**Background**

A university research group runs trials in infectious-disease wards. Staff enter too often, only to deliver meals and medicine, talk to a patient or disinfect an empty room. The group needs a tracked UV disinfection robot, driven by radio, that also has two closed drawers and carries a smartphone for video calls. It will build the robots for its own use.

**Goals**

- Carry 3 kg, all of it in either drawer. Each drawer takes a meal box 240 x 220 x 120 mm that lifts straight out. Opening a loaded drawer must not tip the robot.
- Drive at 0.25 m/s or more, climb a 1:12 ramp and cross 10 mm door sills.
- Turn round within a 700 mm circle.
- Give UV-C light on all sides from a source of at least 30 W, centred 0.8 to 1.1 m above the floor.
- Run for 0.75 h at a mean 75 W from a 12 V supply.
- Let the phone's screen tilt by hand through at least 60 degrees.

**Constraints**

- At most 450 mm wide, 550 mm long with drawers shut, and 1,300 mm high.
- At most 15 kg without payload, so that one person can lift it.
- The phone measures 70 x 137 x 8 mm and comes off without tools.
- The lamp goes out if a person comes within 3 m or the robot falls over. Lamp and tracks stop within 1 s of losing the radio link.
- An emergency stop stands at least 0.7 m above the floor.
- Indoor use on smooth floors, wiped with disinfectant between wards.
- Volume: 20 a year. The maker is a small sheet-metal and machine workshop. It makes no moulds, and one fitter assembles each robot with hand tools.

**Design reasoning**

**What the ward asks of the machine**

I size the drive for 15 kg plus 3 kg: 18 kg, or 177 N.

- Ramp: 177 / 12 = 15 N, plus about 18 N of track drag.
- Turning on the spot: this is harder. With 0.8 friction and 283.5 mm of track on the floor, the scrubbing moment is 0.8 x 177 x 0.2835 / 4 = 10 N m.
- Sill: for a moment one wheel may carry all 177 N.
- Rough handling: 20 N on the lamp's top or the phone's edge, and three times the battery's weight on its mount.

**Design decisions**

1. **Stack the drawers.** Two 220 mm meal boxes side by side leave only 10 mm of the 450 mm limit for drawer sides, runners and shell. Stacked, they form a tower 320 x 380 x 540 mm on a low hull. The lamp stands on top. Beside the tower, a whole side of the room would lie in its shadow.

2. **Buy the cabinet.** Folded from 1 mm aluminium, shell and drawers take about 1.6 m² of sheet, over 4 kg. A flat-pack polypropylene cabinet weighs 2.7 kg and comes with rollers. We drill it on assembly. Its woven pattern would hold dirt, so covers of 0.5 mm aluminium lie over every woven face. Glue would not hold on polypropylene: four nylon push rivets fix each cover on the sides and drawer fronts, and the lamp's own screws clamp the one on the lid. The covers add 0.8 kg, which still leaves the cabinet lighter than a folded one. Butyl sealant, which clings to polypropylene, closes their edges and the small windows in frames and lid. The drawers open 280 mm and expose 254 mm of a tub that is 265 mm wide and 136 mm deep inside. Magnets hold them shut while driving.

3. **Weld a sheet hull, with the battery in front.** Floor pan, nose and two walls are 1.5 mm 5052 aluminium, with a 1 mm deck. The hull is 234 mm wide. The 2.45 kg battery sits low and forward, because the cabinet overhangs the rear axle by 106 mm.

4. **Put both motors at the rear, end to end.** Each 12 V gearmotor reaches 93 mm in from its wall, which leaves 45 mm between their tabs for leads. The output shaft lies 7 mm off the motor's axis. Turned upward, this leaves 1 mm between gearbox and floor pan. A motor in line with the axle would cut 6 mm into the floor.

5. **Keep the track's pull out of the gearbox.** The motor's shaft ends 12.5 mm short of the track's middle, so a sprocket cannot simply sit on it. A C45 steel hub runs in its own 6801 and 608 bearings, 48 mm apart. At the 4 N m peak the belt pulls 4 / 0.0344 = 116 N, about 60 N per bearing, or 110 N with all 177 N on the sprocket at a sill, where each can stand about 1 kN. The shaft floats in the hub's D-bore and gives only torque.

6. **Check torque and speed.** Turning takes 10 / 0.298 = 34 N per track, or 1.2 N m at the 34.4 mm pitch radius. Drag adds 0.3 N m. The motor is rated at 2 N m. At 80 rpm, eight 27 mm pitches per turn give 0.29 m/s.

7. **Clamp the wheels between two rails.** Each side has three road wheels and an idler, on M8 screws through 3 mm aluminium rails. The outer rail also carries the hub's outer bearing. On a sill, 177 N acts 32 mm from the wall: 5.7 N m. Tightened to 10 N m, a screw clamps with about 6 kN, and its 12 mm spacers open only at about 13 N m (6 kN x 2.2 mm). Even a single road axle therefore stays a solid post; the idler relies on both rails.

8. **Tension by notched cams.** The idler shifts 10 mm in 1 mm steps. Both ends are set to the same notch, so the axle stays square without measuring. The nut lies outside the hull, below the nose.

9. **Choose the 9 Ah lead battery.** The need is 75 x 0.75 = 56 Wh. At about 6 A a sealed block gives some 60% of its rating: 65 Wh from 9 Ah, but only 50 Wh from 7 Ah.

10. **Cage a 38 W tube.** Four 4 mm stainless rods join a foot, 184 mm across, to a cap. An inverter in the hull feeds a 230 V ballast. Rocker, tip-over switch, presence sensor and delay timer with buzzer stand in series before the tube.

11. **Hold the phone on a suction cup.** The cup sits on a smooth aluminium disc, bolted through the lid: the bare weave would not seal, and the cup's pull could buckle the thin cover. The arm swings 50 degrees and the ball tilts 20 degrees each way. Sprung jaws release the phone by hand.

**Leads and the stop circuit**

The battery feeds a 15 A fuse close to its plus tab, then the controller. A loop runs to the stop button, on top of a duct behind the cabinet. The same duct guards the lamp's cord. Both cords plug in at the rear wall. The aerial stands outside the metal hull.

**How the pieces are made**

- Hull, rails, duct, brackets and the cabinet's covers: laser-cut 5052, folded where needed. Hull parts, rails, duct and covers are powder coated.
- Wheels, sprockets and lamp cap: turned from PA6 bar, then drilled or milled.
- Lamp foot: turned and milled from flame-retardant ABS. No mould is needed.
- Hubs, housings, spacers and ball stud: turned.
- Phone holder: printed in PA12 powder, which suits its forks, hollows and ball seat.
- Bought: cabinet, cleated belting, gearmotors, bearings, battery, inverter, lamp units, switches and suction cup.

**Order of assembly and service**

1. Press the nuts into the walls, weld and coat the hull, then press studs and standoffs into the floor.
2. Fit gearmotors, inner rails, inner housings and hubs.
3. Thread cams, spacers and wheels on the axle screws in the outer rail, and offer up the set.
4. Lay the belting round, splice it, and set the cams.
5. Fit panel parts, tray, controller, inverter and battery.
6. Screw deck and bottom frame down with the same four M5 screws; stack the cabinet, and rivet a cover to each side panel as it goes in.
7. Screw lamp, cover and lid together, and rivet the covers to the drawer fronts. Fit the lid with the lamp, then the duct, drawers and phone holder. Seal the covers' edges.

For service, lift out the drawers, undo those four screws and the two rear plugs, and the tower comes off.

**Check against the brief**

- Size: met. It is 398 mm over the drive collars, 476 mm long with the idlers fully forward, and 1,177 mm high.
- Turning circle: met, about 582 mm, set by the cabinet's rear corners.
- Mass: met by estimate. The first budget was 11 kg; the pieces as sized come nearer 13.4 kg. To be weighed.
- Payload and meal box: met for size. That the rollers and their stubs bear 3 kg in an open drawer isn't shown, and has to be worked out. A loaded drawer takes about 11 N to pull, and about 27 N at the upper pull would tip the robot. Both are estimates, to be tested.
- Speed: met, 0.29 m/s at rated motor speed.
- Ramp: met for torque, (15 + 18) / 2 x 0.0344 = 0.57 N m per motor, of 2 N m. There is no brake; holding on a slope is to be tested.
- Sill: the rails clear the floor by 15 mm; climbing is to be tested.
- UV source: power and height met, 38 W centred at 0.97 m. Light reaches all sides, but the phone hides up to half of the tube from ahead, and the floor close to the robot lies in the cabinet's shadow. The dose there is to be tested.
- Running time: 65 / 75 = 0.87 h by estimate, to be tested.
- Screen tilt: met, 90 degrees with arm and ball together.
- Phone: fits, and comes off by hand.
- Lamp cut-outs: provided. The presence sensor is rated at 5 m, but its microwaves don't pass the lid's aluminium cover just below it, which may hide a child or a person lying down. The test must include both, with the tube taken out. If either goes unseen, a further sensor must look out from below the lid. Stopping on radio loss is left to the controller's software. All are to be tested.
- Stop button: met for height, 786 mm. It stands 124 mm behind the rear axle, so a hard blow may lift the nose; to be tested.
- Wiping: met on the hull, and on the cabinet by the smooth covers over its weave, which would hold dirt if left bare. That is the price of buying it. How long the sealed edges stand up to disinfectant is to be tested. Tracks, wheels and the porous printed phone holder are not yet fit for wiping: the holder needs a sealing coat, and tracks and wheels a cleaning method.
- Rough handling: missed at the lamp. 20 N sways its rods by 5 x 347³ / (12 x 193,000 x 12.6) = 7 mm, but the cap leaves the tube 1.75 mm, so the glass is pushed too. It needs thicker rods or a wider cap bore. Phone's edge and battery mount are still to be calculated.
- Making: met for moulds, as no piece made for the robot needs one. Whether one fitter manages with hand tools must be settled by a trial build.

Other weak spots: a sideways push of about 19 N on the lamp's top tips the empty robot (131 N x 0.172 / 1.177), less than the 20 N set for the lamp itself; a push from the front needs even less. Standing up to such a push is missed. No robot may enter a ward until its tracks stand further apart and reach further forward and back, so that tipping takes more than 20 N from any side. The 450 mm width leaves little to spare for this, so tipping, mass and turning torque must then be checked again. The rear axle would come close to the hull's rear wall, so new places for motors and plugs have to be worked out too. The model still has the narrower, shorter tracks. The wheels have no seals beyond their bearings' lips, there is no suspension, and plastics and paint near the lamp will age under UV-C. When its cap and foot must be replaced has to be worked out before release.

design.py (build123d, millimetres) builds the pieces and their assembly, and ends with product, the parts list, where each made piece names the folder of its shop programs. Its other words: bodies: what moves as one, the first standing still; joins: how the copies of a body hold; joints: a tree, each at 0 in the pose drawn; holds_by: the pair that keeps a setting, or hand, or load; stops: copies that meet at the end of a range; couples: gears, screws, belts and cables; followers: pushed along until they touch; rolls: how it runs on the floor; springs: their two ends; cables: drawn only; order: each copy with the way it comes from, and how far; show: about six seconds of the product at work; along: threaded on before the wire is fixed; bends: pressed aside as the other moves; carries: the load of its use; yearly: how many are made in a year; spec: the ratings, loads, sizes and flows of such a product; turn: leaves its place by turning; drives: what moves each axis; tools: tool points with their payload. Part 1 of 3:

FILE: design.py
"""UV unit: a tracked ward robot with two drawers, a UV-C lamp and a phone. The nose faces -y."""

import math

from build123d import *


SIDES = (1, -1)  # the robot's left, then its right
CUT = Mode.SUBTRACT

# Hull
SHEET, BEND_R, DECK_T = 1.5, 2, 1
HULL_W, FLOOR_Z, DECK_Z = 234, 30, 218
NOSE_Y, NOSE_LEAN, CHIN_Z = -197, 14, 75
STEP_Y, REAR_Y = -172, 150
LIP, RELIEF, CHIN_TAB = 22, 1.5, (20, 4)
HULL_X, HULL_TOP, FLOOR_TOP = HULL_W / 2, DECK_Z - DECK_T, FLOOR_Z + SHEET
WALL_X = HULL_X - SHEET
CHIN_Y = NOSE_Y - (HULL_TOP - CHIN_Z) * math.tan(math.radians(NOSE_LEAN))
DECK_BOLTS = [(x, y) for x in (104, -104) for y in (-100, 100)]
PLATE_W, PLATE_H, PLATE_T, PLATE_X, PLATE_Z = 182, 90, 0.5, -13, 137
ROCKER_X, ROCKER_Z, ROCKER_HOLE = 81, 169, (19.2, 12.9)
FUSE_AT = (-158, 170)  # right wall, y and z, over the battery's plus tab
JACK_AT, METER_AT, AERIAL_AT, VENTS_AT = (-70, 125), (58, 175), (95, 125), (-50, 180)  # rear wall, x and z
OUTLET_AT, LOOP_AT, SOCKET_D, PLUG_L, METER_HOLE = (29, 135), (-16, 135), 20, 38, (45.6, 26.6)  # sockets for the lamp and the stop button
VENT_L, VENT_W, VENT_PITCH = 30, 4, 12
CLINCH_HOLE = {3: 4.2, 5: 6.4, 8: 10.5}
STANDOFF_HOLE = {3: 4.2, 4: 7.1}

# Running gear
TRACK_X, TRACK_W, AXLE_Z, IDLER_Y = 149, 50, 44, -200
PITCH, TEETH, LINKS, SPLICE = 27, 8, 29, (1, 2)  # the two pitches at the splice have no tread
WHEELBASE = (LINKS - TEETH) * PITCH / 2
SPROCKET_Y = IDLER_Y + WHEELBASE
AXLES_Y = [IDLER_Y + k * WHEELBASE / 4 for k in range(4)]
CORD_R = TEETH * PITCH / math.tau
BAND_T, TREAD_FOOT, TREAD_TOP, NOTCH_W, NOTCH_H = 4, 19, 14, 12, 3
PATCH_T, PATCH_ANGLES = 1.5, (20, 85)  # the splice's cover strip, from the idler's top
LUG_R, LUG_W, LUG_PLAY = 6, 10, 0.3
WHEEL_D, WHEEL_W, DISH_D, DISH_H, WEB_HOLE, WEB_PCD = 65, 44, 56, 11, 9, 37
GROOVE_W, GROOVE_H, WHEEL_BORE = 12, 7, 18
BEARING_BORE, BEARING_D, BEARING_W, SEAT_GRIP = 8, 22, 7, 0.09  # 608 bearing
SPACER_D, SPACER_BORE, SPACER_L, SLEEVE_NOSE, LEAD_IN = 12, 8.2, 18, 1.5, 0.6
CORE_W = WHEEL_W - 2 * DISH_H
SLEEVE_L = CORE_W - 2 * BEARING_W
RAIL_T, RAIL_H, AXLE_HOLE, TENSION, RAIL_WINDOW = 3, 58, 8.4, 10, (48, 42, 8)
RAIL_X = TRACK_X + CORE_W / 2 + SPACER_L
SNAIL_T, SNAIL_REACH, SNAIL_STEP, SNAIL_TAB, SNAIL_PIN = 2, 20, 15, (105, 35), 4
AXLE_ENDS = (HULL_X + RAIL_T, RAIL_X)

# Drive
GEARBOX_D, GEARBOX_L, CAN_D, CAN_L, OFFSET = 37, 27, 36, 60, 7  # 37 mm gearmotor: M3 on 31, 6 mm D-shaft
MOTOR_PCD, MOTOR_ANGLES, MOTOR_BOSS, MOTOR_TABS = 31, (30, 90, 270, 330), 12, 12
SHAFT_D, SHAFT_FLAT, SHAFT_L = 6, 2.5, 21
HUB_X, FLANGE_D, FLANGE_T, SPIGOT_D, SHOULDER_D = 123, 38, 5, 12, 14.5
HUB_BEARING, FIT_GRIP, RING_PLAY, SHAFT_PLAY = (12, 21, 5), 0.01, 0.02, 0.05  # 6801 bearing; k6 on the journal, K7 in the outer housing
D_BORE_L, HUB_PILOT_D, HUB_PILOT_L, HUB_PILOT_AT = 14.5, 5.5, 17, ((SHAFT_FLAT - SHAFT_D / 2) / 2, 0)
SPROCKET_PCD, RIM_WEB = 30, 6
RIM_W = (WHEEL_W - GROOVE_W) / 2
HOUSING_D, HOUSING_L, HOUSING_PCD, HOUSING_SPIGOT = 42, 8, 32, (22, 2.5)
INNER_HOUSING_D, INNER_FLOOR, FLOOR_RELIEF = 50, 2.5, (18, 0.5)
COLLAR_D, COLLAR_L, COLLAR_NOSE, COLLAR_ANGLE = 22, 17, 5, 140
COLLAR_BORE, COLLAR_X = BEARING_BORE + 0.05, RAIL_X - HOUSING_L + BEARING_W
FLANGE_SEAT = TRACK_X - GROOVE_W / 2 - RIM_WEB - HUB_X
HUB_SHOULDER = RAIL_X - HOUSING_L - HUB_X
HUB_L = COLLAR_X + COLLAR_NOSE + COLLAR_L - HUB_X

# Battery and electrics
BATTERY, BATTERY_Y, TABS_X, TABS_Y = (151, 65, 94), -132, -65, 22  # 12 V 9 Ah block
PAD, PAD_SQUEEZE, PAD_Y = (140, 25, 5), 1.4, 17
BUFFER, BUFFER_X, BUFFER_Z, BATTERY_PLAY = (25, 10, 3), 50, 14, 2.2  # foam takes up the battery's tolerance
CARRIER_W, CRADLE_LIP, STRAP_SCREWS = 186, 20, [(86, 0), (-86, 0)]
BATTERY_Z = FLOOR_TOP + SHEET + PAD[2]
BATTERY_TOP = BATTERY_Z + BATTERY[2]
TRAY_L, TRAY_Y, TRAY_Z = 150, -17, FLOOR_Z + 8
TRAY_SCREWS = [(x, y) for x in (84, -84) for y in (-66, 66)]
BOARD, BOARD_X, BOARD_Z = (100, 120, 1.6), -36, TRAY_Z + 10
BOARD_HOLES = [(x, y) for x in (44, -44) for y in (-54, 54)]
PLUGS = {"battery": (-10, -52, 7.2), "stop": (8, -52, 7.2), "rocker": (28, -54, 2.5), "charger": (-28, -54, 2.5), "inverter": (42, -42, 3.96),
         "meter": (-42, 10, 2.5), "left motor": (19, 53, 3.96), "right motor": (-21, 53, 3.96)}  # x, y, pitch
RADIO_AT, COAX_AT = (-28, -22), (-22, -15)
EARTH_AT, EARTH_POST, LUG_L = (0, 118), (-20, 42), 14  # on the floor, and on the inverter
INVERTER, INVERTER_X, INVERTER_EARS = (60, 104, 36), 55, [(x, y) for x in (20, -20) for y in (-57, 57)]

# Cabinet: a flat-pack of polypropylene mouldings, bought whole and drilled on assembly; drawn without draft
CABINET_W, CABINET_D, CORNER_R, WALL, PANEL_T = 320, 380, 12, 1.6, 1.2
FRAME_H, PANEL_H, LID_H, SILL_H = 45, 215, 20, 20
TIER = FRAME_H + PANEL_H
TIERS_Z = (DECK_Z, DECK_Z + TIER)
LID_Z = DECK_Z + 2 * TIER
LID_RIM, LID_SINK, LID_SKIN, LID_WEAVE = 14, 2, WALL, 0.5
SMOOTH_T = 0.5  # the aluminium covers over the weave
WINDOW_W, WINDOW_Z = 8, (4, 15)  # over the corner tongues
TOP_Z = LID_Z + LID_H - LID_SINK + SMOOTH_T  # the cover on the crests of the lid's weave
CAB_X, CAB_Y, MOUTH_X = CABINET_W / 2, CABINET_D / 2, 142
ROW, STRAND_PITCH, STRAND_L, STRAND_W, WEAVE_H = 8, 33, 30, 7.2, 1.2  # the wicker as rows of even strands
STAKE_D, STAKE_H = 4, 0.6  # the uprights, seen between the strands
FACE_X, FACE_Y = CAB_X - 1.4, CAB_Y - 1.4  # the ground of the weave
CREST = CAB_X - FACE_X - WEAVE_H - 0.05  # inset of the corner strands, which stand a little proud and carry the side covers
RIVET_D, RIVET_GRIP, RIVET_PASS = 4, 3, 4.7  # push rivets catch behind the panel; the cover's holes let their barbs pass, and their heads hold it
SIDE_RIVETS, FRONT_RIVETS = ([(s * x * STRAND_PITCH, t * z * ROW) for s in SIDES for t in SIDES] for x, z in ((3.5, 10), (3, 13)))  # from the middle, each on a strand
SEAT_Y, RUNNER_X, RUNNER_H, STOP_Y = -180, 123, 22, -165
RIBS_Y, RIB, TONGUE, TONGUE_W, SNAPS_Y = (-168, -56, 56, 168), (6, 1.6), 6, 10, (-134, 0, 134)
SNAP_X, SNAP_T, SNAP_W, SNAP_L, BARB, FIT = 153.2, 2.4, 16, 22, 1.1, 0.3
BACK_Y = 183.6
FRONT_W, FRONT_Z, FRONT_H = 282, 21.5, 237
PULL_W, PULL_H, PULL_Z, PULL_DEPTH, DIP_W = 220, 30, 59, 18, 74
BOX_W, BOX_L, BOX_H, BOX_FLOOR, BOX_FRONT, BOX_RIBS, TRAVEL = 268, 356, 150, 12, -165.5, 7, 280
BOX_END = SEAT_Y + BOX_L
FRONT_SCREWS_Y, FRONT_SCREWS_Z = -172, (65, 110, 155)
MAGNET_D, MAGNET_T, MAGNET_PLAY, MAGNETS_X, MAGNET_Z = 8, 5, 0.2, (100, -100), 32  # face to face behind the drawer
MAGNETS_Y = (CAB_Y - WALL - MAGNET_PLAY - MAGNET_T, BOX_END + MAGNET_PLAY)  # in the frame, and on the drawer
CLIP_BARB, CLIP_NOSE, CLIP_SLIT = 0.4, 0.7, 1.5
STOPS_X, LUG_DROP = (60, -60), 5
ROLLER_W, GUSSETS_Y, LIFT_OUT_Y = 6, (-150, -114, -84, -30, 30, 84, 120), (133, 178)
FRAME_ROLLER, DRAWER_ROLLER = (16, 4), (21, 5)  # tread and axle
FRAME_ROLLER_AT = (BOX_W / 2 - ROLLER_W / 2, -172, RUNNER_H - FRAME_ROLLER[0] / 2)
DRAWER_ROLLER_AT = (BOX_W / 2 + 0.5 + ROLLER_W / 2, 166, RUNNER_H + DRAWER_ROLLER[0] / 2)

# Cord duct behind the cabinet, with the stop button on its top; its origin is at the foot of the cabinet's back
DUCT_W, DUCT_D, DUCT_T, DUCT_R, DUCT_FLANGE, DUCT_LAP = 88, 37, 1, 1.5, 14, 8
DUCT_H = 2 * TIER + LID_H + DUCT_T  # its top lies on the lid's rim while the cabinet is drilled for its screws
DUCT_SCREWS = [(x, z) for z in (32, TIER + 32, 2 * TIER + 9) for x in (52, -52)]
STOP_AT, GROMMET_AT, GROMMET_HOLE = (LOOP_AT[0], 18), (28, 23), 14

# Lamp
LAMP_Y, FOOT_H, FOOT_WALL = 82, 43, 2.5
FOOT_STEPS = ((92, 27), (79, 35), (72, FOOT_H))  # radius, height
FOOT_R = FOOT_STEPS[0][0]
ROD_D, ROD_PCD, ROD_Z, ROD_L, ROD_MOUTH = 4, 73, 27, 375, 7
CAP_Z, CAP_HUB_D, CAP_HUB_H, CAP_BORE, CAP_SCREW_D, CAP_SCREW_Z = 390, 48, 5, 42, 2.5, 3
CAP_STEPS = ((44, 6, 1.5), (40.5, 16, 2), (32.5, 24, 4), (22, 30, 4))  # radius, height, edge radius
TUBE_Z, TUBE_L, LIMB_D, LIMB_X, TUBE_BASE = 15, 386, 17.5, 10.5, (44, 24, 28)  # 2G11 base
TUBE_PINS, CUSHION_T = (-14.5, -5.5, 5.5, 14.5), 4
FOOT_PCD, FOOT_ANGLES, COVER_T, EAR_Z = 166, (30, 120, 210, 300), 1.5, 7
FITTING_Z, FITTING_R, CORD_ANGLE, PILOT_AT = 13.5, 91.2, 78, (6, -84)  # switch and gland sit on flats
SOCKET_EARS, BALLAST_AT, BALLAST_EARS = [(0, 19), (0, -19)], (-45, 0), [(0, 54), (0, -54)]
TIMER_AT, TIMER_EARS = (18, -52), [(29, 0), (-29, 0)]
SENSOR_AT, SENSOR_EARS, TILT_AT, TILT_EARS = (5, 44), [(25, 0), (-25, 0)], (46, 0), [(0, 18), (0, -18)]
FOOT_VENTS, FOOT_VENT_D, ROOM_R, CORNER_RELIEF = range(134, 171, 4), 3, 4.5, 3

# Phone holder; the cradle's z is square to the screen, and zero at the phone's back
HOLDER_Y, CUP_D, CUP_H, CAM_Z, CAM_R = -124, 62, 4, 18, 5
CAM_LIFT, LEVER_T, LEVER_OPEN, DISC_T, CUP_BOSS = 1.5, 4, 90, 1.2, (20, 4)
CUP_TOP = DISC_T + CAM_LIFT + CUP_BOSS[1]
HOLDER_W, PIVOT_Y, PIVOT_Z = 36, 20, 38
CHEEK_SLIT = 1
ARM_W, ARM_R, ARM_L, ARM_LEAN, ARM_RANGE = 24, 9, 73, 33, (-17, 33)
STUD_BEND, ARM_BOSS, BALL_D, BALL_NECK, NECK_D = 63, 11, 17, 15, 8  # 17 mm holder ball
BALL_CROWN, STUD_L, STUD_RELIEF, STUD_ROOT = 7.5, 8, 2, 3.8  # M5 stem
PHONE, PHONE_TILT, PHONE_TURN, PHONE_LEAN = (70, 137, 8), 29.5, -6, -5
CRADLE, BALL_Z, RING_D, RING_PCD = (58, 56, 10), -22, 34, 26
CRADLE_SCREWS = [(x, y) for x in (23, -23) for y in (23.5, -23.5)]
TAIL_Y, TAIL_Z, JAW_TRAVEL, SPRING_X, SPRING_D = (2, 15), (-9.7, -2.7), 8, (-18, 6), 6.4
PILOT = 2.3  # for 2.9 tapping screws


# Shapes that many pieces share
def polar(diameter, angles):
    return [(diameter / 2 * math.cos(math.radians(a)), diameter / 2 * math.sin(math.radians(a))) for a in angles]


def shifted(spots, by):
    return [(x + by[0], y + by[1]) for x, y in spots]


def block(xs, ys, zs, mode=Mode.ADD):
    with Locations((min(xs), min(ys), min(zs))):
        Box(*(abs(b - a) for a, b in (xs, ys, zs)), align=Align.MIN, mode=mode)


def post(d, zs, spots=((0, 0),), mode=Mode.ADD):
    with Locations(*[(x, y, sum(zs) / 2) for x, y in spots]):
        Cylinder(d / 2, abs(zs[1] - zs[0]), mode=mode)


def outline(points, plane=Plane.XZ):
    """A polygon; a third number rounds that corner."""
    with BuildSketch(plane) as sketch:
        Polygon(*[p[:2] for p in points], align=None)
        for p in points:
            if len(p) > 2:
                fillet(sketch.vertices().sort_by_distance(p[:2])[0], p[2])
    return sketch.sketch


def rounded(w, h, r, plane=Plane.XY):
    with BuildSketch(plane) as sketch:
        RectangleRounded(w, h, r)
    return sketch.sketch


def slot(length, width, plane=Plane.XY):
    with BuildSketch(plane) as sketch:
        SlotOverall(length, width)
    return sketch.sketch


def hexagon(flats, z=0):
    with BuildSketch(Plane.XY.offset(z)) as sketch:
        RegularPolygon(flats / 2, 6, major_radius=False)
    return sketch.sketch


def faces_of_bend(points, t, r):
    """Both faces of a bent sheet, with their radii; the metal lies left of the points."""
    path = [Vector(p) for p in points]
    lefts = [(b - a).normalized().rotate(Axis.Z, 90) for a, b in zip(path, path[1:])]
    near, far = [], []
    for p, a, b in zip(path, [lefts[0], *lefts], [*lefts, lefts[-1]]):
        q, turn = p + (a + b) * t / (1 + a.dot(b)), a.cross(b).Z
        radii = [(), ()] if abs(turn) < 1e-6 else [(r + t,), (r,)] if turn > 0 else [(r,), (r + t,)]
        near.append((p.X, p.Y, *radii[0]))
        far.append((q.X, q.Y, *radii[1]))
    return near, far


def bent(points, plane, t=SHEET, r=BEND_R):
    near, far = faces_of_bend(points, t, r)
    return outline(near + far[::-1], plane)


def weave_spots(columns, rows, shift=0):
    """Every other row is shifted by half a strand."""
    return [((k - (columns + (row + shift) % 2 - 1) / 2) * STRAND_PITCH, (row - (rows - 1) / 2) * ROW) for row in range(rows) for k in range(columns + (row + shift) % 2)]


def strands(plane, columns, rows, crest=None, plain=lambda x, y: False):
    """Wicker about the origin of a plane: strands and stakes, or low strands that are flat at the crest."""
    half, sunk = STRAND_L / 2, (STRAND_W ** 2 / 4 - WEAVE_H ** 2) / (2 * WEAVE_H)
    root = sunk - 0.3 * WEAVE_H
    with BuildPart() as strand:
        with BuildSketch(Plane.XY.offset(-sunk)):
            with BuildLine():
                ThreePointArc((-half - 2, root), (0, sunk + WEAVE_H), (half + 2, root))
                Polyline((-half - 2, root), (-half - 2, 0), (half + 2, 0), (half + 2, root))
            make_face()
        revolve(axis=Axis((0, 0, -sunk), (1, 0, 0)))
        split(bisect_by=Plane.XY)
        if crest:
            split(bisect_by=Plane.XY.offset(crest), keep=Keep.BOTTOM)
    with BuildPart() as stake:
        with Locations((0, 0, STAKE_H - STAKE_D / 2)):
            Cylinder(STAKE_D / 2, ROW, rotation=(90, 0, 0))
        split(bisect_by=Plane.XY)
    return [plane.location * Pos(x, y) * part.solid() for shift, part in enumerate([strand] if crest else [strand, stake])
            for x, y in weave_spots(columns, rows, shift) if not plain(x, y)]


def facing(point, way, x=None):
    return Plane(point, x_dir=x, z_dir=way).location


def on_nose(x, z):
    lean = math.radians(NOSE_LEAN)
    return Plane((x, NOSE_Y - (HULL_TOP - z) * math.tan(lean), z), x_dir=(1, 0, 0), z_dir=(0, -math.cos(lean), math.sin(lean)))


def on_rear(at):
    return Plane((at[0], REAR_Y, at[1]), x_dir=(1, 0, 0), z_dir=(0, 1, 0))


def on_right(at):
    return Plane((-HULL_X, *at), x_dir=(0, 1, 0), z_dir=(-1, 0, 0))


def on_axle(side, x, y, outward=1):
    """z along the axle, x upward."""
    return facing((side * x, y, AXLE_Z), (side * outward, 0, 0), (0, 0, 1))


def on_foot(angle, radius):
    (x, y), = polar(2 * radius, [angle])
    return Plane((x, y, FITTING_Z), x_dir=(-y, x, 0), z_dir=(x, y, 0))


NOSE_LINE = [(NOSE_Y + LIP, HULL_TOP), (NOSE_Y, HULL_TOP), (CHIN_Y, CHIN_Z), (STEP_Y, CHIN_Z), (STEP_Y, FLOOR_Z)]
PAN_LINE = [(STEP_Y + SHEET, FLOOR_Z), (REAR_Y, FLOOR_Z), (REAR_Y, HULL_TOP), (REAR_Y - LIP, HULL_TOP)]
MOTOR_SCREWS = shifted(polar(MOTOR_PCD, MOTOR_ANGLES), (OFFSET, 0))  # up from the shaft, and across
SPROCKET_SCREWS = polar(SPROCKET_PCD, (0, 90, 180, 270))
POCKETS = polar(WHEEL_D, [(k + 0.5) * 360 / TEETH for k in range(TEETH)])
HOUSING_SCREWS, WEB_HOLES = polar(HOUSING_PCD, (0, 120, 240)), polar(WEB_PCD, range(0, 360, 45))
ROD_ANGLES = (45, 135, 225, 315)
RODS, FOOT_SCREWS, RING_SCREWS = polar(ROD_PCD, ROD_ANGLES), polar(FOOT_PCD, FOOT_ANGLES), polar(RING_PCD, (90, 210, 330))
ROCKER_CORNERS = [(u * (ROCKER_HOLE[0] / 2 - 1), v * (ROCKER_HOLE[1] / 2 - 1)) for u in SIDES for v in SIDES]
LAMP_EARS = SOCKET_EARS + shifted(BALLAST_EARS, BALLAST_AT) + shifted(TIMER_EARS, TIMER_AT) + shifted(SENSOR_EARS, SENSOR_AT) + shifted(TILT_EARS, TILT_AT)


# Hull
def make_left_wall():
    nose, pan = faces_of_bend(NOSE_LINE, SHEET, BEND_R)[1], faces_of_bend(PAN_LINE, SHEET, BEND_R)[1]
    front, rear = NOSE_Y + LIP + 0.5, REAR_Y - LIP - 0.5
    top, low = HULL_TOP - SHEET, HULL_TOP - SHEET - BEND_R
    edge = [*nose[1:-1], *pan[:-1], (rear + RELIEF, top), (rear + RELIEF, low - 1), (rear, low - 1), (rear, low),
            (front, low), (front, low - 1), (front - RELIEF, low - 1), (front - RELIEF, top)]
    with BuildPart() as wall:
        extrude(outline(edge, Plane.YZ.offset(WALL_X)), SHEET, dir=(1, 0, 0))
        extrude(bent([(HULL_X, HULL_TOP - LIP), (HULL_X, HULL_TOP), (HULL_X - LIP, HULL_TOP)], Plane.XZ.offset(-front)), rear - front, dir=(0, 1, 0))
        with Locations(on_axle(1, WALL_X, SPROCKET_Y)):
            post(MOTOR_BOSS + 0.4, (0, SHEET), mode=CUT)
            post(3.4, (0, SHEET), MOTOR_SCREWS, CUT)
        with Locations(*[on_axle(1, WALL_X, y) for y in AXLES_Y[1:]]):
            post(CLINCH_HOLE[8], (0, SHEET), mode=CUT)
        post(CLINCH_HOLE[5], (top, HULL_TOP), DECK_BOLTS[:2], CUT)
    return wall.part


def make_right_wall():
    with BuildPart() as wall:
        mirror(make_left_wall(), about=Plane.YZ)
        with Locations(on_right(FUSE_AT)):
            post(12.4, (0, -SHEET), mode=CUT)
    return wall.part


def make_nose():
    with BuildPart() as nose:
        extrude(bent(NOSE_LINE, Plane.YZ), HULL_X, both=True)
        for s in SIDES:  # at each corner the face runs on below the chin, clear of its bend
            notch = (s * (HULL_X - CHIN_TAB[0] - RELIEF), s * HULL_X)
            block(notch, (CHIN_Y, CHIN_Y + 10), (CHIN_Z, CHIN_Z + 2 * SHEET), CUT)
            with Locations(on_nose(0, CHIN_Z)):
                block(notch, (0, 6), (-2 * SHEET, 0), CUT)
                block((s * (HULL_X - CHIN_TAB[0]), s * HULL_X), (-CHIN_TAB[1], 6), (-SHEET, 0))
        with BuildSketch(on_nose(ROCKER_X, ROCKER_Z)):
            Rectangle(*ROCKER_HOLE, rotation=90)
        extrude(amount=-SHEET, mode=CUT)
        with BuildSketch(Plane.XY.offset(CHIN_Z)):  # air inlets under the chin
            with Locations((0, (CHIN_Y + STEP_Y) / 2)), GridLocations(VENT_PITCH, 0, 11, 1):
                SlotOverall(VENT_L, VENT_W, rotation=90)
        extrude(amount=SHEET, mode=CUT)
    return nose.part


def make_floor_pan():  # floor and rear wall
    with BuildPart() as pan:
        extrude(bent(PAN_LINE, Plane.YZ), HULL_X, both=True)
        post(STANDOFF_HOLE[4], (FLOOR_Z, FLOOR_TOP), shifted(TRAY_SCREWS, (0, TRAY_Y)), CUT)
        post(4.5, (FLOOR_Z, FLOOR_TOP), shifted(STRAP_SCREWS, (0, BATTERY_Y)), CUT)
        post(4, (FLOOR_Z, FLOOR_TOP), [EARTH_AT], CUT)
        for at, d in ((OUTLET_AT, SOCKET_D + 0.4), (LOOP_AT, SOCKET_D + 0.4), (JACK_AT, 8.4), (AERIAL_AT, 6.6)):
            with Locations(on_rear(at)):
                post(d, (0, -SHEET), mode=CUT)
        with BuildSketch(on_rear(METER_AT)):
            Rectangle(*METER_HOLE)
        with BuildSketch(on_rear(VENTS_AT)):
            with GridLocations(VENT_PITCH, 0, 9, 1):
                SlotOverall(VENT_L, VENT_W, rotation=90)
        extrude(amount=-SHEET, mode=CUT)
    return pan.part


def make_deck():
    front = NOSE_Y + BEND_R + SHEET
    with BuildPart() as deck:
        with BuildSketch():
            with Locations((0, (front + REAR_Y) / 2)):
                RectangleRounded(HULL_W, REAR_Y - front, 3)
            with Locations(*DECK_BOLTS):
                Circle(5.5 / 2, mode=CUT)
        extrude(amount=DECK_T)
    return deck.part


def make_nameplate():
    with BuildPart() as plate:
        extrude(slot(PLATE_W, PLATE_H), PLATE_T)
    return plate.part


# Running gear; a rail's x runs along the robot, and its y upward from the axles
def rail_blank():
    with BuildSketch() as sketch:
        with Locations(((IDLER_Y + SPROCKET_Y) / 2, 0)):
            SlotCenterToCenter(WHEELBASE, RAIL_H)
        with Locations((IDLER_Y, 0)):  # the idler's tension slot
            SlotCenterToCenter(TENSION, AXLE_HOLE, mode=CUT)
        with Locations((IDLER_Y + SNAIL_REACH, 0)):  # the stud that the tension cam bears on
            Circle(SNAIL_PIN / 2, mode=CUT)
        with Locations(*[(y, 0) for y in AXLES_Y[1:]]):
            Circle(AXLE_HOLE / 2, mode=CUT)
    return sketch.sketch


def make_inner_rail():
    with BuildPart() as rail:
        extrude(rail_blank(), RAIL_T)
        post(MOTOR_BOSS + 0.2, (0, RAIL_T), [(SPROCKET_Y, 0)], CUT)
        post(3.4, (0, RAIL_T), [(SPROCKET_Y + across, up) for up, across in MOTOR_SCREWS], CUT)
        with BuildSketch():  # lightening holes
            with Locations(*[(y + WHEELBASE / 8, 0) for y in AXLES_Y[1:3]]):
                RectangleRounded(*RAIL_WINDOW)
            with Locations((AXLES_Y[3] + 27, 0)):
                RectangleRounded(RAIL_WINDOW[0] / 2, *RAIL_WINDOW[1:])
        extrude(amount=RAIL_T, mode=CUT)
    return rail.part


def make_outer_rail():
    with BuildPart() as rail:
        extrude(rail_blank(), RAIL_T)
        post(HOUSING_SPIGOT[0] + 0.2, (0, RAIL_T), [(SPROCKET_Y, 0)], CUT)
        post(3.4, (0, RAIL_T), [(SPROCKET_Y + across, up) for up, across in HOUSING_SCREWS], CUT)
    return rail.part


def make_tension_cam():
    notches, angle, reach = range(-TENSION // 2, TENSION // 2 + 1), *SNAIL_TAB
    on_snail = lambda step, out: polar(2 * (SNAIL_REACH + step + out), [step * SNAIL_STEP])[0]
    with BuildPart() as cam:
        with BuildSketch():
            Circle(12)
            Polygon((0, 0), *[on_snail(k - 0.5, -1.4) for k in (*notches, notches[-1] + 1)], *polar(30, [angle]), align=None)
            with Locations(*polar(reach - 4, [angle])):
                SlotCenterToCenter(reach - 4, 8, rotation=angle)
            with Locations(*[on_snail(k, 0.1) for k in notches]):
                Circle(SNAIL_PIN / 2 + 0.1, mode=CUT)
            Circle(SPACER_BORE / 2, mode=CUT)
        extrude(amount=SNAIL_T)
    return cam.part


def make_road_wheel():
    r, half, core, seat = WHEEL_D / 2, WHEEL_W / 2, CORE_W / 2, (BEARING_D - SEAT_GRIP) / 2
    with BuildPart() as wheel:
        revolve(outline([(WHEEL_BORE / 2, 0), (r - GROOVE_H, 0), (r - GROOVE_H, GROOVE_W / 2), (r, GROOVE_W / 2), (r, half - 1), (r - 1, half),
                         (DISH_D / 2 + 2, half), (DISH_D / 2, core), (seat + 0.5, core), (seat, core - 0.5), (seat, SLEEVE_L / 2), (WHEEL_BORE / 2, SLEEVE_L / 2)]), Axis.Z)
        mirror(about=Plane.XY)
        post(WEB_HOLE, (-core, core), WEB_HOLES, CUT)
    return wheel.part


def make_spacer(length=SPACER_L):
    with BuildPart() as spacer:
        post(SPACER_D, (0, length))
        chamfer(spacer.edges().filter_by(GeomType.CIRCLE), 0.3)
        post(SPACER_BORE, (0, length), mode=CUT)
    return spacer.part


def make_idler_spacer():  # shorter by the tension cam
    return make_spacer(SPACER_L - SNAIL_T)


def make_sleeve():  # between a wheel's inner rings; its belly centres it in the wheel
    bore, nose, belly, half = SPACER_BORE / 2, SPACER_D / 2, WHEEL_BORE / 2 - 0.2, SLEEVE_L / 2
    with BuildPart() as sleeve:
        revolve(outline([(bore, 0), (belly, 0), (belly, half - SLEEVE_NOSE - 0.5), (belly - 0.5, half - SLEEVE_NOSE), (nose, half - SLEEVE_NOSE),
                         (nose, half), (bore + LEAD_IN, half), (bore, half - LEAD_IN)]), Axis.Z)
        mirror(about=Plane.XY)
    return sleeve.part


def track_spot(k):
    """Pitch k of the belt: z points outward from its inner face; the belt's y runs along the robot, and its x across."""
    s = k * PITCH
    arc = TEETH * PITCH / 2
    turn = min(s, arc) / CORD_R + min(max(s - arc - WHEELBASE, 0), arc) / CORD_R
    y = min(max(s - arc, 0), WHEELBASE) - max(s - 2 * arc - WHEELBASE, 0)
    return Pos(0, y, 0) * Rot(math.degrees(turn), 0, 0) * Pos(0, 0, WHEEL_D / 2)


def make_track():  # cleated belting, bought by the length and spliced round the wheels; its fabric ply is not drawn
    crown, half = AXLE_Z - WHEEL_D / 2, TRACK_W / 2
    with BuildPart() as tread:
        extrude(outline([(-TREAD_FOOT / 2, 1.5), (TREAD_FOOT / 2, 1.5), (TREAD_TOP / 2, crown), (-TREAD_TOP / 2, crown)], Plane.YZ), half, both=True)
        extrude(outline([(-NOTCH_W / 2, crown), (-NOTCH_W / 4, crown - NOTCH_H), (NOTCH_W / 4, crown - NOTCH_H), (NOTCH_W / 2, crown)]), TREAD_FOOT, both=True, mode=CUT)
        chamfer(tread.edges().filter_by(Axis.Y).group_by(Axis.Z)[-1].filter_by(lambda e: abs(e.center().X) > NOTCH_W), 2)
    with BuildPart() as lug:  # drives and guides the belt
        Cylinder(LUG_R, LUG_W, rotation=(0, 90, 0))
        split(bisect_by=Plane.XY.offset(1), keep=Keep.BOTTOM)
    with BuildPart() as track:
        with BuildSketch(Plane.YZ):
            with Locations((WHEELBASE / 2, 0)):
                SlotCenterToCenter(WHEELBASE, WHEEL_D + 2 * BAND_T)
                SlotCenterToCenter(WHEELBASE, WHEEL_D, mode=CUT)
        extrude(amount=half, both=True)
        with Locations(*[track_spot(k) for k in range(LINKS) if k not in SPLICE]):
            add(tread.part)
        with Locations(*[track_spot(k) for k in range(LINKS)]):
            add(lug.part)
        strip = Plane(Rot(PATCH_ANGLES[0], 0, 0) * Plane.XZ.location)
        with BuildSketch(strip), Locations((0, WHEEL_D / 2 + BAND_T)):
            Rectangle(TRACK_W, 2 * PATCH_T)
        revolve(axis=Axis.X, revolution_arc=PATCH_ANGLES[1] - PATCH_ANGLES[0])
    return track.part


def make_hub():  # runs in two bearings of its own; the motor's shaft floats in the D-bore and gives only torque
    journal, shoulder, flange, spigot, end = (HUB_BEARING[0] + FIT_GRIP) / 2, SHOULDER_D / 2, FLANGE_D / 2, (SPIGOT_D - 0.04) / 2, BEARING_BORE / 2
    back, bore = FLANGE_SEAT - FLANGE_T, SHAFT_D / 2 + SHAFT_PLAY
    with BuildPart() as hub:
        revolve(outline([(0, bore + 0.3), (bore + 0.3, 0), (journal - 0.3, 0), (journal, 0.3), (journal, HUB_BEARING[2]), (shoulder, HUB_BEARING[2]), (shoulder, back),
                         (flange - 0.5, back), (flange, back + 0.5), (flange, FLANGE_SEAT - 0.5), (flange - 0.5, FLANGE_SEAT), (spigot, FLANGE_SEAT),
                         (spigot, HUB_SHOULDER - 0.5), (spigot - 0.5, HUB_SHOULDER), (end, HUB_SHOULDER), (end, HUB_L - 0.5), (end - 0.5, HUB_L), (0, HUB_L)]), Axis.Z)
        post(4, (back, FLANGE_SEAT), SPROCKET_SCREWS, CUT)
        post(HUB_PILOT_D, (0, HUB_PILOT_L), [HUB_PILOT_AT], CUT)
        with BuildSketch():
            Circle(bore)
            split(bisect_by=Plane.YZ.offset(SHAFT_FLAT + SHAFT_PLAY), keep=Keep.BOTTOM)
        extrude(amount=D_BORE_L, mode=CUT)
    return hub.part


def rim_profile(low):
    r, bore = WHEEL_D / 2, SPIGOT_D / 2
    return outline([(bore, low), (r, low), (r, RIM_W - 1), (r - 1, RIM_W), (DISH_D / 2 + 2, RIM_W), (DISH_D / 2, RIM_WEB), (bore + 0.5, RIM_WEB), (bore, RIM_WEB - 0.5)])


def make_sprocket():
    with BuildPart() as sprocket:
        revolve(rim_profile(-GROOVE_W), Axis.Z)
        post(2 * (LUG_R + LUG_PLAY), (-GROOVE_W, 0), POCKETS, CUT)
        post(4.5, (-GROOVE_W, RIM_WEB), SPROCKET_SCREWS, CUT)
    return sprocket.part


def make_sprocket_rim():
    with BuildPart() as rim:
        revolve(rim_profile(0), Axis.Z)
        post(4.5, (0, RIM_WEB), SPROCKET_SCREWS, CUT)
    return rim.part


def make_inner_housing():  # piloted on the gearmotor's boss; the bearing's outer ring floats in it, and alone meets the shoulder under inward thrust
    r, seat, pilot = INNER_HOUSING_D / 2, (HUB_BEARING[1] + RING_PLAY) / 2, (MOTOR_BOSS + SHAFT_PLAY) / 2
    relief, floor = FLOOR_RELIEF[0] / 2, INNER_FLOOR - FLOOR_RELIEF[1]
    with BuildPart() as housing:
        revolve(outline([(pilot + 0.3, 0), (r, 0), (r, HOUSING_L - 0.3), (r - 0.3, HOUSING_L), (seat + 0.5, HOUSING_L), (seat, HOUSING_L - 0.5),
                         (seat, INNER_FLOOR), (relief, INNER_FLOOR), (relief, floor), (pilot, floor), (pilot, 0.3)]), Axis.Z)
        post(3.4, (0, HOUSING_L), MOTOR_SCREWS, CUT)
    return housing.part


def make_bearing_housing():  # its spigot stands in the outer rail
    r, seat, bore = HOUSING_D / 2, (BEARING_D - FIT_GRIP) / 2, WHEEL_BORE / 2
    spigot, end = HOUSING_SPIGOT[0] / 2, HOUSING_L + HOUSING_SPIGOT[1]
    with BuildPart() as housing:
        revolve(outline([(seat + 0.5, 0), (r - 0.5, 0), (r, 0.5), (r, HOUSING_L), (spigot, HOUSING_L), (spigot, end - 0.5), (spigot - 0.5, end), (bore, end),
                         (bore, BEARING_W), (seat, BEARING_W), (seat, 0.5)]), Axis.Z)
        post(3, (0, HOUSING_L), HOUSING_SCREWS, CUT)
    return housing.part


def make_collar():
    r, bore, end = COLLAR_D / 2, COLLAR_BORE / 2, COLLAR_NOSE + COLLAR_L
    with BuildPart() as collar:
        revolve(outline([(bore + 0.3, 0), (SPACER_D / 2, 0), (SPACER_D / 2, COLLAR_NOSE), (r - 1, COLLAR_NOSE), (r, COLLAR_NOSE + 1),
                         (r, end - 2), (r - 2, end), (bore, end), (bore, 0.3)]), Axis.Z)
        with Locations(facing((0, 0, COLLAR_NOSE + COLLAR_L / 2), (1, 0, 0))):
            post(5, (0, r), mode=CUT)
    return collar.part


# Battery and board mounts
def make_battery_cradle():
    y = BATTERY[1] / 2 + SHEET + BATTERY_PLAY
    with BuildPart() as cradle:
        extrude(bent([(-y, CRADLE_LIP), (-y, 0), (y, 0), (y, CRADLE_LIP)], Plane.YZ), CARRIER_W / 2, both=True)
        post(4.5, (0, SHEET), STRAP_SCREWS, CUT)
    return cradle.part


def make_battery_strap():
    x, top = BATTERY[0] / 2 + BATTERY_PLAY, BATTERY[2] + 2 * PAD[2] - PAD_SQUEEZE
    with BuildPart() as strap:
        extrude(bent([(-CARRIER_W / 2, 0), (-x, 0), (-x, top), (x, top), (x, 0), (CARRIER_W / 2, 0)], Plane.XZ), PAD[1] / 2, both=True)
        post(4.5, (0, SHEET), STRAP_SCREWS, CUT)
    return strap.part


def make_battery_pad():
    with BuildPart() as pad:
        extrude(rounded(*PAD[:2], 2), PAD[2])
    return pad.part


def make_battery_buffer():
    with BuildPart() as buffer:
        extrude(rounded(*BUFFER[:2], 2), BUFFER[2])
    return buffer.part


def make_tray():
    with BuildPart() as tray:
        extrude(rounded(CARRIER_W, TRAY_L, 5), SHEET)
        post(4.5, (0, SHEET), TRAY_SCREWS, CUT)
        post(STANDOFF_HOLE[3], (0, SHEET), shifted(BOARD_HOLES, (BOARD_X, 0)), CUT)
        post(CLINCH_HOLE[3], (0, SHEET), shifted(INVERTER_EARS, (INVERTER_X, 0)), CUT)
        for x, (w, length, _) in ((BOARD_X, BOARD), (INVERTER_X, INVERTER)):  # air reaches both from below
            extrude(rounded(w - 26, length - 20, 10, Plane((x, 0, 0))), SHEET, mode=CUT)
    return tray.part


def make_controller():
    with BuildPart() as board:
        extrude(rounded(*BOARD[:2], 3), BOARD[2])
        post(3.2, (0, BOARD[2]), BOARD_HOLES, CUT)
    return board.part


# Cabinet
def plan(inset, z=0):
    return rounded(CABINET_W - 2 * inset, CABINET_D - 2 * inset, CORNER_R - inset, Plane.XY.offset(z))


def panel_slots(z):
    """Slots for the side panels' tongues and snap hooks."""
    with BuildSketch(Plane.XY.offset(z)) as sketch:
        with Locations(*[(s * (FACE_X - PANEL_T - RIB[0] / 2), y) for s in SIDES for y in RIBS_Y]):
            Rectangle(RIB[0] + 2 * FIT, TONGUE_W + 2 * FIT)
        with Locations(*[(s * (SNAP_X + (SNAP_T + BARB) / 2), y) for s in SIDES for y in SNAPS_Y]):
            Rectangle(SNAP_T + BARB + 2 * FIT, SNAP_W + 2 * FIT)
    return sketch.sketch


def windows(zs):
    with Locations(*[(s * (CAB_X - WALL / 2), y) for s in SIDES for y in (RIBS_Y[0], RIBS_Y[-1])]):
        block((-WALL, WALL), (-WINDOW_W / 2, WINDOW_W / 2), zs, CUT)


def duct_holes(tier):
    """Drilled through the back for the duct's screws."""
    with Locations(Plane.XZ.offset(-CAB_Y)):
        post(4.5, (0, WALL), [(x, z % TIER) for x, z in DUCT_SCREWS if z // TIER == tier], CUT)


def magnet_clip():
    """Four fingers that stand on a wall; their barbs hold a magnet against its partner's pull."""
    bore, barb, face = (MAGNET_D + MAGNET_PLAY) / 2, MAGNET_D / 2 - CLIP_BARB, MAGNET_PLAY + MAGNET_T
    r, tip = bore + PANEL_T, face + CLIP_NOSE
    with BuildPart() as clip:
        revolve(outline([(bore, 0), (r, 0), (r, tip), (bore, tip), (barb, face + 0.1), (barb, face), (bore, face)]), Axis.Z)
        with PolarLocations(0, 4):
            block((0, r), (-CLIP_SLIT / 2, CLIP_SLIT / 2), (0, tip), CUT)
    return clip.part


def make_frame():
    guide, inner, (roller_x, roller_y, roller_z) = BOX_W / 2 + 0.6, CAB_X - WALL, FRAME_ROLLER_AT
    bars, rail, clip = sorted({y for _, y in DECK_BOLTS}), (STOP_Y + 4, CAB_Y - WALL), magnet_clip()
    with BuildPart() as frame:
        extrude(plan(0), FRAME_H)
        fillet(frame.edges().group_by(Axis.Z)[0], 1)
        extrude(plan(WALL, WALL), FRAME_H - 2 * WALL, mode=CUT)
        block((-guide, guide), (SEAT_Y, -SEAT_Y), (WALL, FRAME_H), CUT)
        block((-MOUTH_X - 1, MOUTH_X + 1), LIFT_OUT_Y, (WALL, FRAME_H), CUT)  # the drawer's rollers drop in here
        block((-MOUTH_X - WALL, MOUTH_X + WALL), (-CAB_Y + WALL, SEAT_Y), (SILL_H - WALL, FRAME_H))
        block((-MOUTH_X, MOUTH_X), (-CAB_Y, SEAT_Y), (SILL_H, FRAME_H), CUT)
        for ys in ((STOP_Y, bars[0] - 12), (bars[0] + 12, bars[1] - 12), (bars[1] + 12, CAB_Y - 16)):
            block((-RUNNER_X, RUNNER_X), ys, (0, WALL), CUT)
        for s in SIDES:  # the drawer's roller runs between a rail and the top skin; the frame's own turns between two cheeks
            block((s * (DRAWER_ROLLER_AT[0] - WALL / 2), s * (DRAWER_ROLLER_AT[0] + WALL / 2)), rail, (0, RUNNER_H))
            block((s * guide, s * MOUTH_X), rail, (RUNNER_H - WALL, RUNNER_H))
            with Locations(*[(0, y) for y in GUSSETS_Y]):
                block((s * (MOUTH_X + 0.5), s * inner), (-WALL / 2, WALL / 2), (0, FRAME_H))
            with Locations((s * roller_x, roller_y)), GridLocations(ROLLER_W + WALL + FIT, 0, 2, 1):
                block((-WALL / 2, WALL / 2), (-6, 6), (0, roller_z + 4))
            with Locations(facing((s * roller_x, roller_y, roller_z), (s, 0, 0))):
                post(FRAME_ROLLER[1], (-ROLLER_W / 2 - 1, ROLLER_W / 2 + 1))
        with Locations(*[(0, y + s * 11) for y in bars for s in SIDES]):  # cross ribs
            block((-inner, inner), (-WALL / 2, WALL / 2), (0, 14))
        block((-RUNNER_X, RUNNER_X), (STOP_Y - WALL, STOP_Y), (0, RUNNER_H - 1))  # the drawer's stop
        for x in STOPS_X:  # its struts
            block((x - 2, x + 2), (-CAB_Y + WALL, STOP_Y), (0, SILL_H))
        post(20, (0, 2 * WALL), DECK_BOLTS)
        post(5.5, (0, 2 * WALL), DECK_BOLTS, CUT)
        with Locations(*[facing((x, CAB_Y - WALL, MAGNET_Z), (0, -1, 0)) for x in MAGNETS_X]):
            add(clip)
        for z in (0, FRAME_H - WALL):
            extrude(panel_slots(z), WALL, mode=CUT)
        windows(WINDOW_Z)
        windows([FRAME_H - z for z in WINDOW_Z])
        duct_holes(0)
    return frame.part


def make_roller(d, axle):
    with BuildPart() as roller:
        post(d, (-ROLLER_W / 2, ROLLER_W / 2))
        chamfer(roller.edges().filter_by(GeomType.CIRCLE), 0.5)
        post(axle + 0.2, (-ROLLER_W / 2, ROLLER_W / 2), mode=CUT)
    return roller.part


def make_side_panel():
    rows, inside = round(PANEL_H / ROW), FACE_X - PANEL_T
    hook, root = WALL + FIT, SNAP_X + SNAP_T
    with BuildPart() as corner:  # the strand that wraps each corner
        extrude(plan(CREST), STRAND_W / 2, both=True)
        chamfer(corner.edges().filter_by(Axis.Z, reverse=True), WEAVE_H + 0.3)
        extrude(plan(CAB_X - FACE_X + 1), STRAND_W, both=True, mode=CUT)
        block((MOUTH_X + 1, CAB_X), (CAB_Y - 24, CAB_Y), (-ROW, ROW), Mode.INTERSECT)
        mirror(about=Plane.XZ)
    with BuildPart() as snap:
        extrude(outline([(inside, SNAP_L + 3), (SNAP_X, SNAP_L), (SNAP_X, -hook), (SNAP_X - BARB, -hook), (SNAP_X - BARB, -hook - 0.8), (SNAP_X + 0.4, -TONGUE),
                         (root, -TONGUE), (root, SNAP_L - 2), (inside, SNAP_L - 2)]), SNAP_W / 2, both=True)
        mirror(about=Plane.XY.offset(PANEL_H / 2))
    with BuildPart() as rib:  # ends in a tongue
        half = [(TONGUE_W / 2 - 0.5, -TONGUE), (TONGUE_W / 2, 1 - TONGUE), (TONGUE_W / 2, 2), (RIB[1] / 2, SNAP_L), (RIB[1] / 2, PANEL_H / 2)]
        extrude(outline(half + [(-y, z) for y, z in half[::-1]], Plane.YZ.offset(inside)), RIB[0], dir=(-1, 0, 0))
        mirror(about=Plane.XY.offset(PANEL_H / 2))
    with BuildPart() as panel:
        extrude(plan(CAB_X - FACE_X), PANEL_H)
        extrude(plan(CAB_X - FACE_X + PANEL_T), PANEL_H, mode=CUT)
        block((MOUTH_X, CAB_X), (-CAB_Y, CAB_Y), (0, PANEL_H), Mode.INTERSECT)
        for s in SIDES:  # jambs, grooved for the back panel
            block((MOUTH_X, MOUTH_X + 5), (s * (BACK_Y - FIT - 1.5), s * (FACE_Y - 1)), (0, PANEL_H))
            block((MOUTH_X, MOUTH_X + 3.5), (s * (BACK_Y - FIT), s * (BACK_Y + PANEL_T + FIT)), (0, PANEL_H), CUT)
        with Locations(*[(0, y) for y in RIBS_Y]):
            add(rib.part)
        with Locations(*[(0, 0, PANEL_H * k / 6) for k in (1, 3, 5)]):  # stringers
            block((inside - 2 * RIB[0], inside), (RIBS_Y[0], RIBS_Y[-1]), (-WALL / 2, WALL / 2))
        with Locations(*[(0, y) for y in SNAPS_Y]):
            add(snap.part)
        with Locations(*[(0, 0, PANEL_H / 2 + (k - (rows - 1) / 2) * ROW) for k in range(rows)]):
            add(corner.part)
        add(strands(Plane((FACE_X, 0, PANEL_H / 2), x_dir=(0, 1, 0), z_dir=(1, 0, 0)), 9, rows))
        with Locations(facing((FACE_X, 0, PANEL_H / 2), (1, 0, 0), (0, 1, 0))):
            post(RIVET_D, (-2 * PANEL_T, 2 * WEAVE_H), SIDE_RIVETS, CUT)
    return panel.part


def make_back_panel():
    with BuildPart() as panel:
        extrude(rounded(2 * (MOUTH_X + 3.2), PANEL_H - 0.3, 1), PANEL_T)
    return panel.part


def make_side_cover():  # smooth sheet over a side panel's weave, bent round both corners
    high = PANEL_H - 2 * FIT
    with BuildPart() as cover:
        extrude(plan(CREST - SMOOTH_T), high)
        extrude(plan(CREST), high, mode=CUT)
        block((MOUTH_X, CAB_X + SMOOTH_T), (-CAB_Y - SMOOTH_T, CAB_Y + SMOOTH_T), (0, high), Mode.INTERSECT)
        with Locations(facing((CAB_X, 0, high / 2), (1, 0, 0), (0, 1, 0))):
            post(RIVET_PASS, (-1, 1), SIDE_RIVETS, CUT)
    return cover.part


def make_front_cover():  # its opening ends on the pull's rim, back from the fingers
    pull = PULL_Z - FRONT_Z - FRONT_H / 2
    with BuildPart() as cover:
        extrude(rounded(FRONT_W, FRONT_H, 2), SMOOTH_T)
        extrude(slot(PULL_W + WALL, PULL_H + WALL, Plane((0, pull, 0))), SMOOTH_T, mode=CUT)
        block((-DIP_W / 2, DIP_W / 2), (pull - PULL_H / 2 - 2.5, pull), (0, SMOOTH_T), CUT)
        post(RIVET_PASS, (0, SMOOTH_T), FRONT_RIVETS, CUT)
    return cover.part


def make_lid_cover():  # lies inside the lid's rim, under lamp and phone holder
    with BuildPart() as cover:
        extrude(rounded(CABINET_W - 2 * (LID_RIM + FIT), CABINET_D - 2 * (LID_RIM + FIT), 4), SMOOTH_T)
        post(4.5, (0, SMOOTH_T), [*shifted(FOOT_SCREWS, (0, LAMP_Y)), (0, HOLDER_Y)], CUT)
    return cover.part


def make_lid():
    field = LID_H - LID_SINK - LID_WEAVE
    w, d, under = CABINET_W - 2 * LID_RIM, CABINET_D - 2 * LID_RIM, field - LID_SKIN
    with BuildPart() as lid:
        extrude(plan(0), LID_H)
        fillet(lid.edges().group_by(Axis.Z)[-1], 2.5)
        extrude(rounded(w, d, 4, Plane.XY.offset(field)), LID_H - field, mode=CUT)
        extrude(plan(WALL, WALL), under - WALL, mode=CUT)
        extrude(rounded(2 * RUNNER_X, -2 * SEAT_Y, 4), WALL, mode=CUT)
        for y in (-112, -28, 28, 112):  # ribs
            block((-CAB_X + WALL, CAB_X - WALL), (y - WALL / 2, y + WALL / 2), (WALL, under))
            block((-RUNNER_X, RUNNER_X), (y - 3, y + 3), (0, WALL))
        extrude(panel_slots(0), WALL, mode=CUT)
        windows(WINDOW_Z)
        duct_holes(2)
        add(strands(Plane.XY.offset(field), 7, round(d / ROW) - 1, LID_WEAVE))
        post(4.5, (under, LID_H), [*shifted(FOOT_SCREWS, (0, LAMP_Y)), (0, HOLDER_Y)], CUT)
    return lid.part


def make_drawer_front():
    x, top, inner = FRONT_W / 2, FRONT_Z + FRONT_H, BOX_W / 2 - PANEL_T
    face = lambda z, depth=0: Plane((0, -FACE_Y + depth, z), x_dir=(1, 0, 0), z_dir=(0, -1, 0))
    middle, floor, lip = FRONT_Z + FRONT_H / 2, PULL_Z - PULL_H / 2, PULL_Z + PULL_H / 2
    back = -FACE_Y - WEAVE_H - 0.1 + PULL_DEPTH
    with BuildPart() as pull:
        extrude(slot(PULL_W, PULL_H, face(PULL_Z, -WEAVE_H - 0.1)), -PULL_DEPTH)
        extrude(outline([(-CAB_Y, floor - 2.5), (back, floor + 0.5), (-CAB_Y, floor + 0.5)], Plane.YZ), DIP_W / 2, both=True)
    with BuildPart() as front:
        extrude(rounded(FRONT_W, FRONT_H, 2, face(middle)), -(FACE_Y + SEAT_Y))
        block((-x + WALL, x - WALL), (-FACE_Y + PANEL_T, SEAT_Y), (FRONT_Z + WALL, top - WALL), CUT)
        extrude(slot(PULL_W + 2 * WALL, PULL_H + 2 * WALL, face(PULL_Z, -WEAVE_H - 0.1)), -PULL_DEPTH - WALL)
        block((-80 - WALL, 80 + WALL), (-FACE_Y + 1, back + WALL), (PULL_Z, lip + 12 + WALL))
        block((-DIP_W / 2 - WALL, DIP_W / 2 + WALL), (-FACE_Y + 1, back + WALL), (floor - 4, PULL_Z))
        block((-80, 80), (-FACE_Y + WALL, back), (PULL_Z, lip + 12), CUT)  # room for the fingertips
        for s in SIDES:  # cheeks and bosses for the box
            block((s * (inner - WALL), s * inner), (-FACE_Y + 1, FRONT_SCREWS_Y + 6), (RUNNER_H + 2 * WALL, RUNNER_H + BOX_H))
            with Locations(*[facing((s * inner, FRONT_SCREWS_Y, z), (-s, 0, 0)) for z in FRONT_SCREWS_Z]):
                post(8, (0, 9))
                post(PILOT, (0, 9), mode=CUT)
        add(strands(face(middle), 8, FRONT_H // ROW, plain=lambda u, v: abs(u) < 85 and abs(v + middle - PULL_Z) < 12))
        block((-x, x), (-CAB_Y, 0), (0, TIER), Mode.INTERSECT)
        add(pull.part, mode=CUT)
        with Locations(face(middle)):
            post(RIVET_D, (-2 * PANEL_T, 2 * WEAVE_H), FRONT_RIVETS, CUT)
    return front.part

def make_drawer_box():  # a closed tub with a ribbed floor; its sides stand on flanges, which run on the frame's rollers
    x, inner, (roller_x, roller_y, roller_z) = BOX_W / 2, BOX_W / 2 - PANEL_T, DRAWER_ROLLER_AT
    stop, hub, clip = STOP_Y + TRAVEL, roller_x + ROLLER_W / 2 + 0.2 - x, magnet_clip()
    with BuildPart() as box:
        block((-x, x), (BOX_FRONT, BOX_END), (2, BOX_H))
        block((-inner, inner), (BOX_FRONT + PANEL_T, BOX_END - PANEL_T), (BOX_FLOOR + PANEL_T, BOX_H), CUT)
        block((-inner, inner), (BOX_FRONT + PANEL_T, BOX_END - PANEL_T), (0, BOX_FLOOR), CUT)
        with Locations((0, (BOX_FRONT + BOX_END) / 2)), GridLocations(0, (BOX_END - BOX_FRONT) / (BOX_RIBS + 1), 1, BOX_RIBS):
            block((-inner, inner), (-WALL / 2, WALL / 2), (2, BOX_FLOOR))
        for s in SIDES:
            block((s * inner, s * x), (SEAT_Y, BOX_END), (0, BOX_H))
            block((s * (x - ROLLER_W), s * x), (SEAT_Y, BOX_END), (0, WALL))
            block((s * x, s * (x + 4)), (BOX_FRONT, BOX_END), (BOX_H - WALL, BOX_H))
            with Locations(facing((s * x, roller_y, roller_z - RUNNER_H), (s, 0, 0))):  # the roller's stub
                post(12, (-5, 0))
                post(DRAWER_ROLLER[1], (0, hub))
                post(DRAWER_ROLLER[1] + 2, (hub, hub + 1))
        for at in STOPS_X:
            block((at - 5, at + 5), (stop, stop + 4), (-LUG_DROP, BOX_FLOOR))
            block((at - WALL / 2, at + WALL / 2), (stop, stop + 18), (2, BOX_FLOOR))
        with Locations(*[facing((at, BOX_END, MAGNET_Z - RUNNER_H), (0, 1, 0)) for at in MAGNETS_X]):
            add(clip)
        with Locations(Plane.YZ):
            post(3.2, (-x, x), [(FRONT_SCREWS_Y, z - RUNNER_H) for z in FRONT_SCREWS_Z], CUT)
    return box.part


def make_cord_duct():  # guards the lamp's cord and the stop button's; its top laps onto the lid, which shares a blow on the button
    x, low = DUCT_W / 2, DUCT_H - DUCT_T - DUCT_R
    half = [(x + DUCT_FLANGE, DUCT_T), (x, DUCT_T), (x, DUCT_D)]
    with BuildPart() as duct:
        extrude(bent(half + [(-u, v) for u, v in half[::-1]], Plane.XY, DUCT_T, DUCT_R), low - 1, dir=(0, 0, 1))
        extrude(bent([(DUCT_D, low - 5), (DUCT_D, DUCT_H), (-DUCT_LAP, DUCT_H)], Plane.YZ, DUCT_T, DUCT_R), x - DUCT_T - DUCT_R - RELIEF, both=True)
        post(22.4, (DUCT_H - DUCT_T, DUCT_H), [STOP_AT], CUT)
        post(GROMMET_HOLE, (DUCT_H - DUCT_T, DUCT_H), [GROMMET_AT], CUT)
        with Locations(Plane.XZ):
            post(4.5, (-DUCT_T, 0), DUCT_SCREWS, CUT)
    return duct.part


# Lamp
def foot_room(r, lobes=(), bosses=()):
    """The inside at one level: lobes stand out from the wall, and bosses stand free; each is a spot and a diameter."""
    with BuildSketch() as room:
        Circle(r)
        for (x, y), d in lobes:
            with Locations(Pos(x, y) * Rot(0, 0, math.degrees(math.atan2(y, x))) * Pos(r / 2, 0)):
                SlotCenterToCenter(r, d, mode=CUT)
        if lobes:
            fillet([v for v in room.vertices() if any(math.dist((v.X, v.Y), at) < 2 * d for at, d in lobes) and math.hypot(v.X, v.Y) > r - 0.01], ROOM_R)
        if lobes and r > FITTING_R - FOOT_WALL:
            for angle in (0, CORD_ANGLE):
                split(bisect_by=on_foot(angle, FITTING_R - FOOT_WALL), keep=Keep.BOTTOM)
        for at, d in bosses:
            with Locations(at):
                Circle(d / 2, mode=CUT)
    return room.sketch


def foot_rooms():
    """Each level of the inside with the height at which it ends: the cover's seat, the screw lobes, the units' bosses, and the two upper steps."""
    (wide, shoulder), *steps = ((r - FOOT_WALL, z - FOOT_WALL) for r, z in FOOT_STEPS)
    screws, ears = [(at, 11) for at in FOOT_SCREWS], [(at, 8) for at in LAMP_EARS]
    outer = [at for at in LAMP_EARS if math.hypot(*at) > steps[-1][0] - 10]
    bosses = [ear for ear in ears if ear[0] not in outer] + [(at, 10) for at in RODS]
    return [(foot_room(wide), COVER_T), (foot_room(wide, screws), EAR_Z), (foot_room(wide, screws, ears), shoulder),
            *[(foot_room(r, [(at, d) for at in outer], bosses), z) for (r, z), d in zip(steps, (10, 20))]]


def tube_slot():
    return rounded(TUBE_BASE[0] + 0.6, TUBE_BASE[1] + 0.6, 10)


def make_lamp_foot():
    points, low, rooms, opening = [(0, 0)], 0, foot_rooms(), tube_slot()
    for r, high in FOOT_STEPS:
        points += [(r, low), (r, high, 2.5)]
        low = high
    with BuildPart() as foot:
        revolve(outline([*points, (0, low)]), Axis.Z)
        for room, z in rooms:
            extrude(room, z, dir=(0, 0, 1), mode=CUT)
        extrude(Pos(0, 0, FOOT_H) * opening, -FOOT_WALL, mode=CUT)
        for angle in (0, CORD_ANGLE):
            split(bisect_by=on_foot(angle, FITTING_R), keep=Keep.BOTTOM)
        with Locations(on_foot(0, FITTING_R)):
            Box(*ROCKER_HOLE, 2 * FOOT_WALL, mode=CUT)
            post(CORNER_RELIEF, (-FOOT_WALL, 0), ROCKER_CORNERS, CUT)
        with Locations(on_foot(CORD_ANGLE, FITTING_R)):
            post(12.4, (-FOOT_WALL, 0), mode=CUT)
        with Locations(*[on_foot(angle, FOOT_R) for angle in FOOT_VENTS]):  # for the ballast's heat and the buzzer
            post(FOOT_VENT_D, (-2 * FOOT_WALL, 0), mode=CUT)
        post(5, (COVER_T, COVER_T + 13), FOOT_SCREWS, CUT)
        with Locations(*[(x, y, FOOT_H) for x, y in RODS]):
            CounterSinkHole((ROD_D + FIT) / 2, ROD_MOUTH / 2, FOOT_H - ROD_Z, 90)
        post(PILOT, (EAR_Z, EAR_Z + 10), LAMP_EARS, CUT)
        post(5.1, (FITTING_Z, FOOT_H), [PILOT_AT], CUT)
    return foot.part


def make_foot_cover():
    with BuildPart() as cover:
        post(2 * (FOOT_R - FOOT_WALL - 0.3), (0, COVER_T))
        post(4.5, (0, COVER_T), FOOT_SCREWS, CUT)
    return cover.part


def make_guard_rod():
    with BuildPart() as rod:
        post(ROD_D, (0, ROD_L))
        chamfer(rod.edges().filter_by(GeomType.CIRCLE), 0.5)
    return rod.part


CAP_POCKET = TUBE_Z + TUBE_L + 0.7 * CUSHION_T - CAP_Z
CAP_HOLE = ROD_Z + ROD_L - CAP_Z + 2
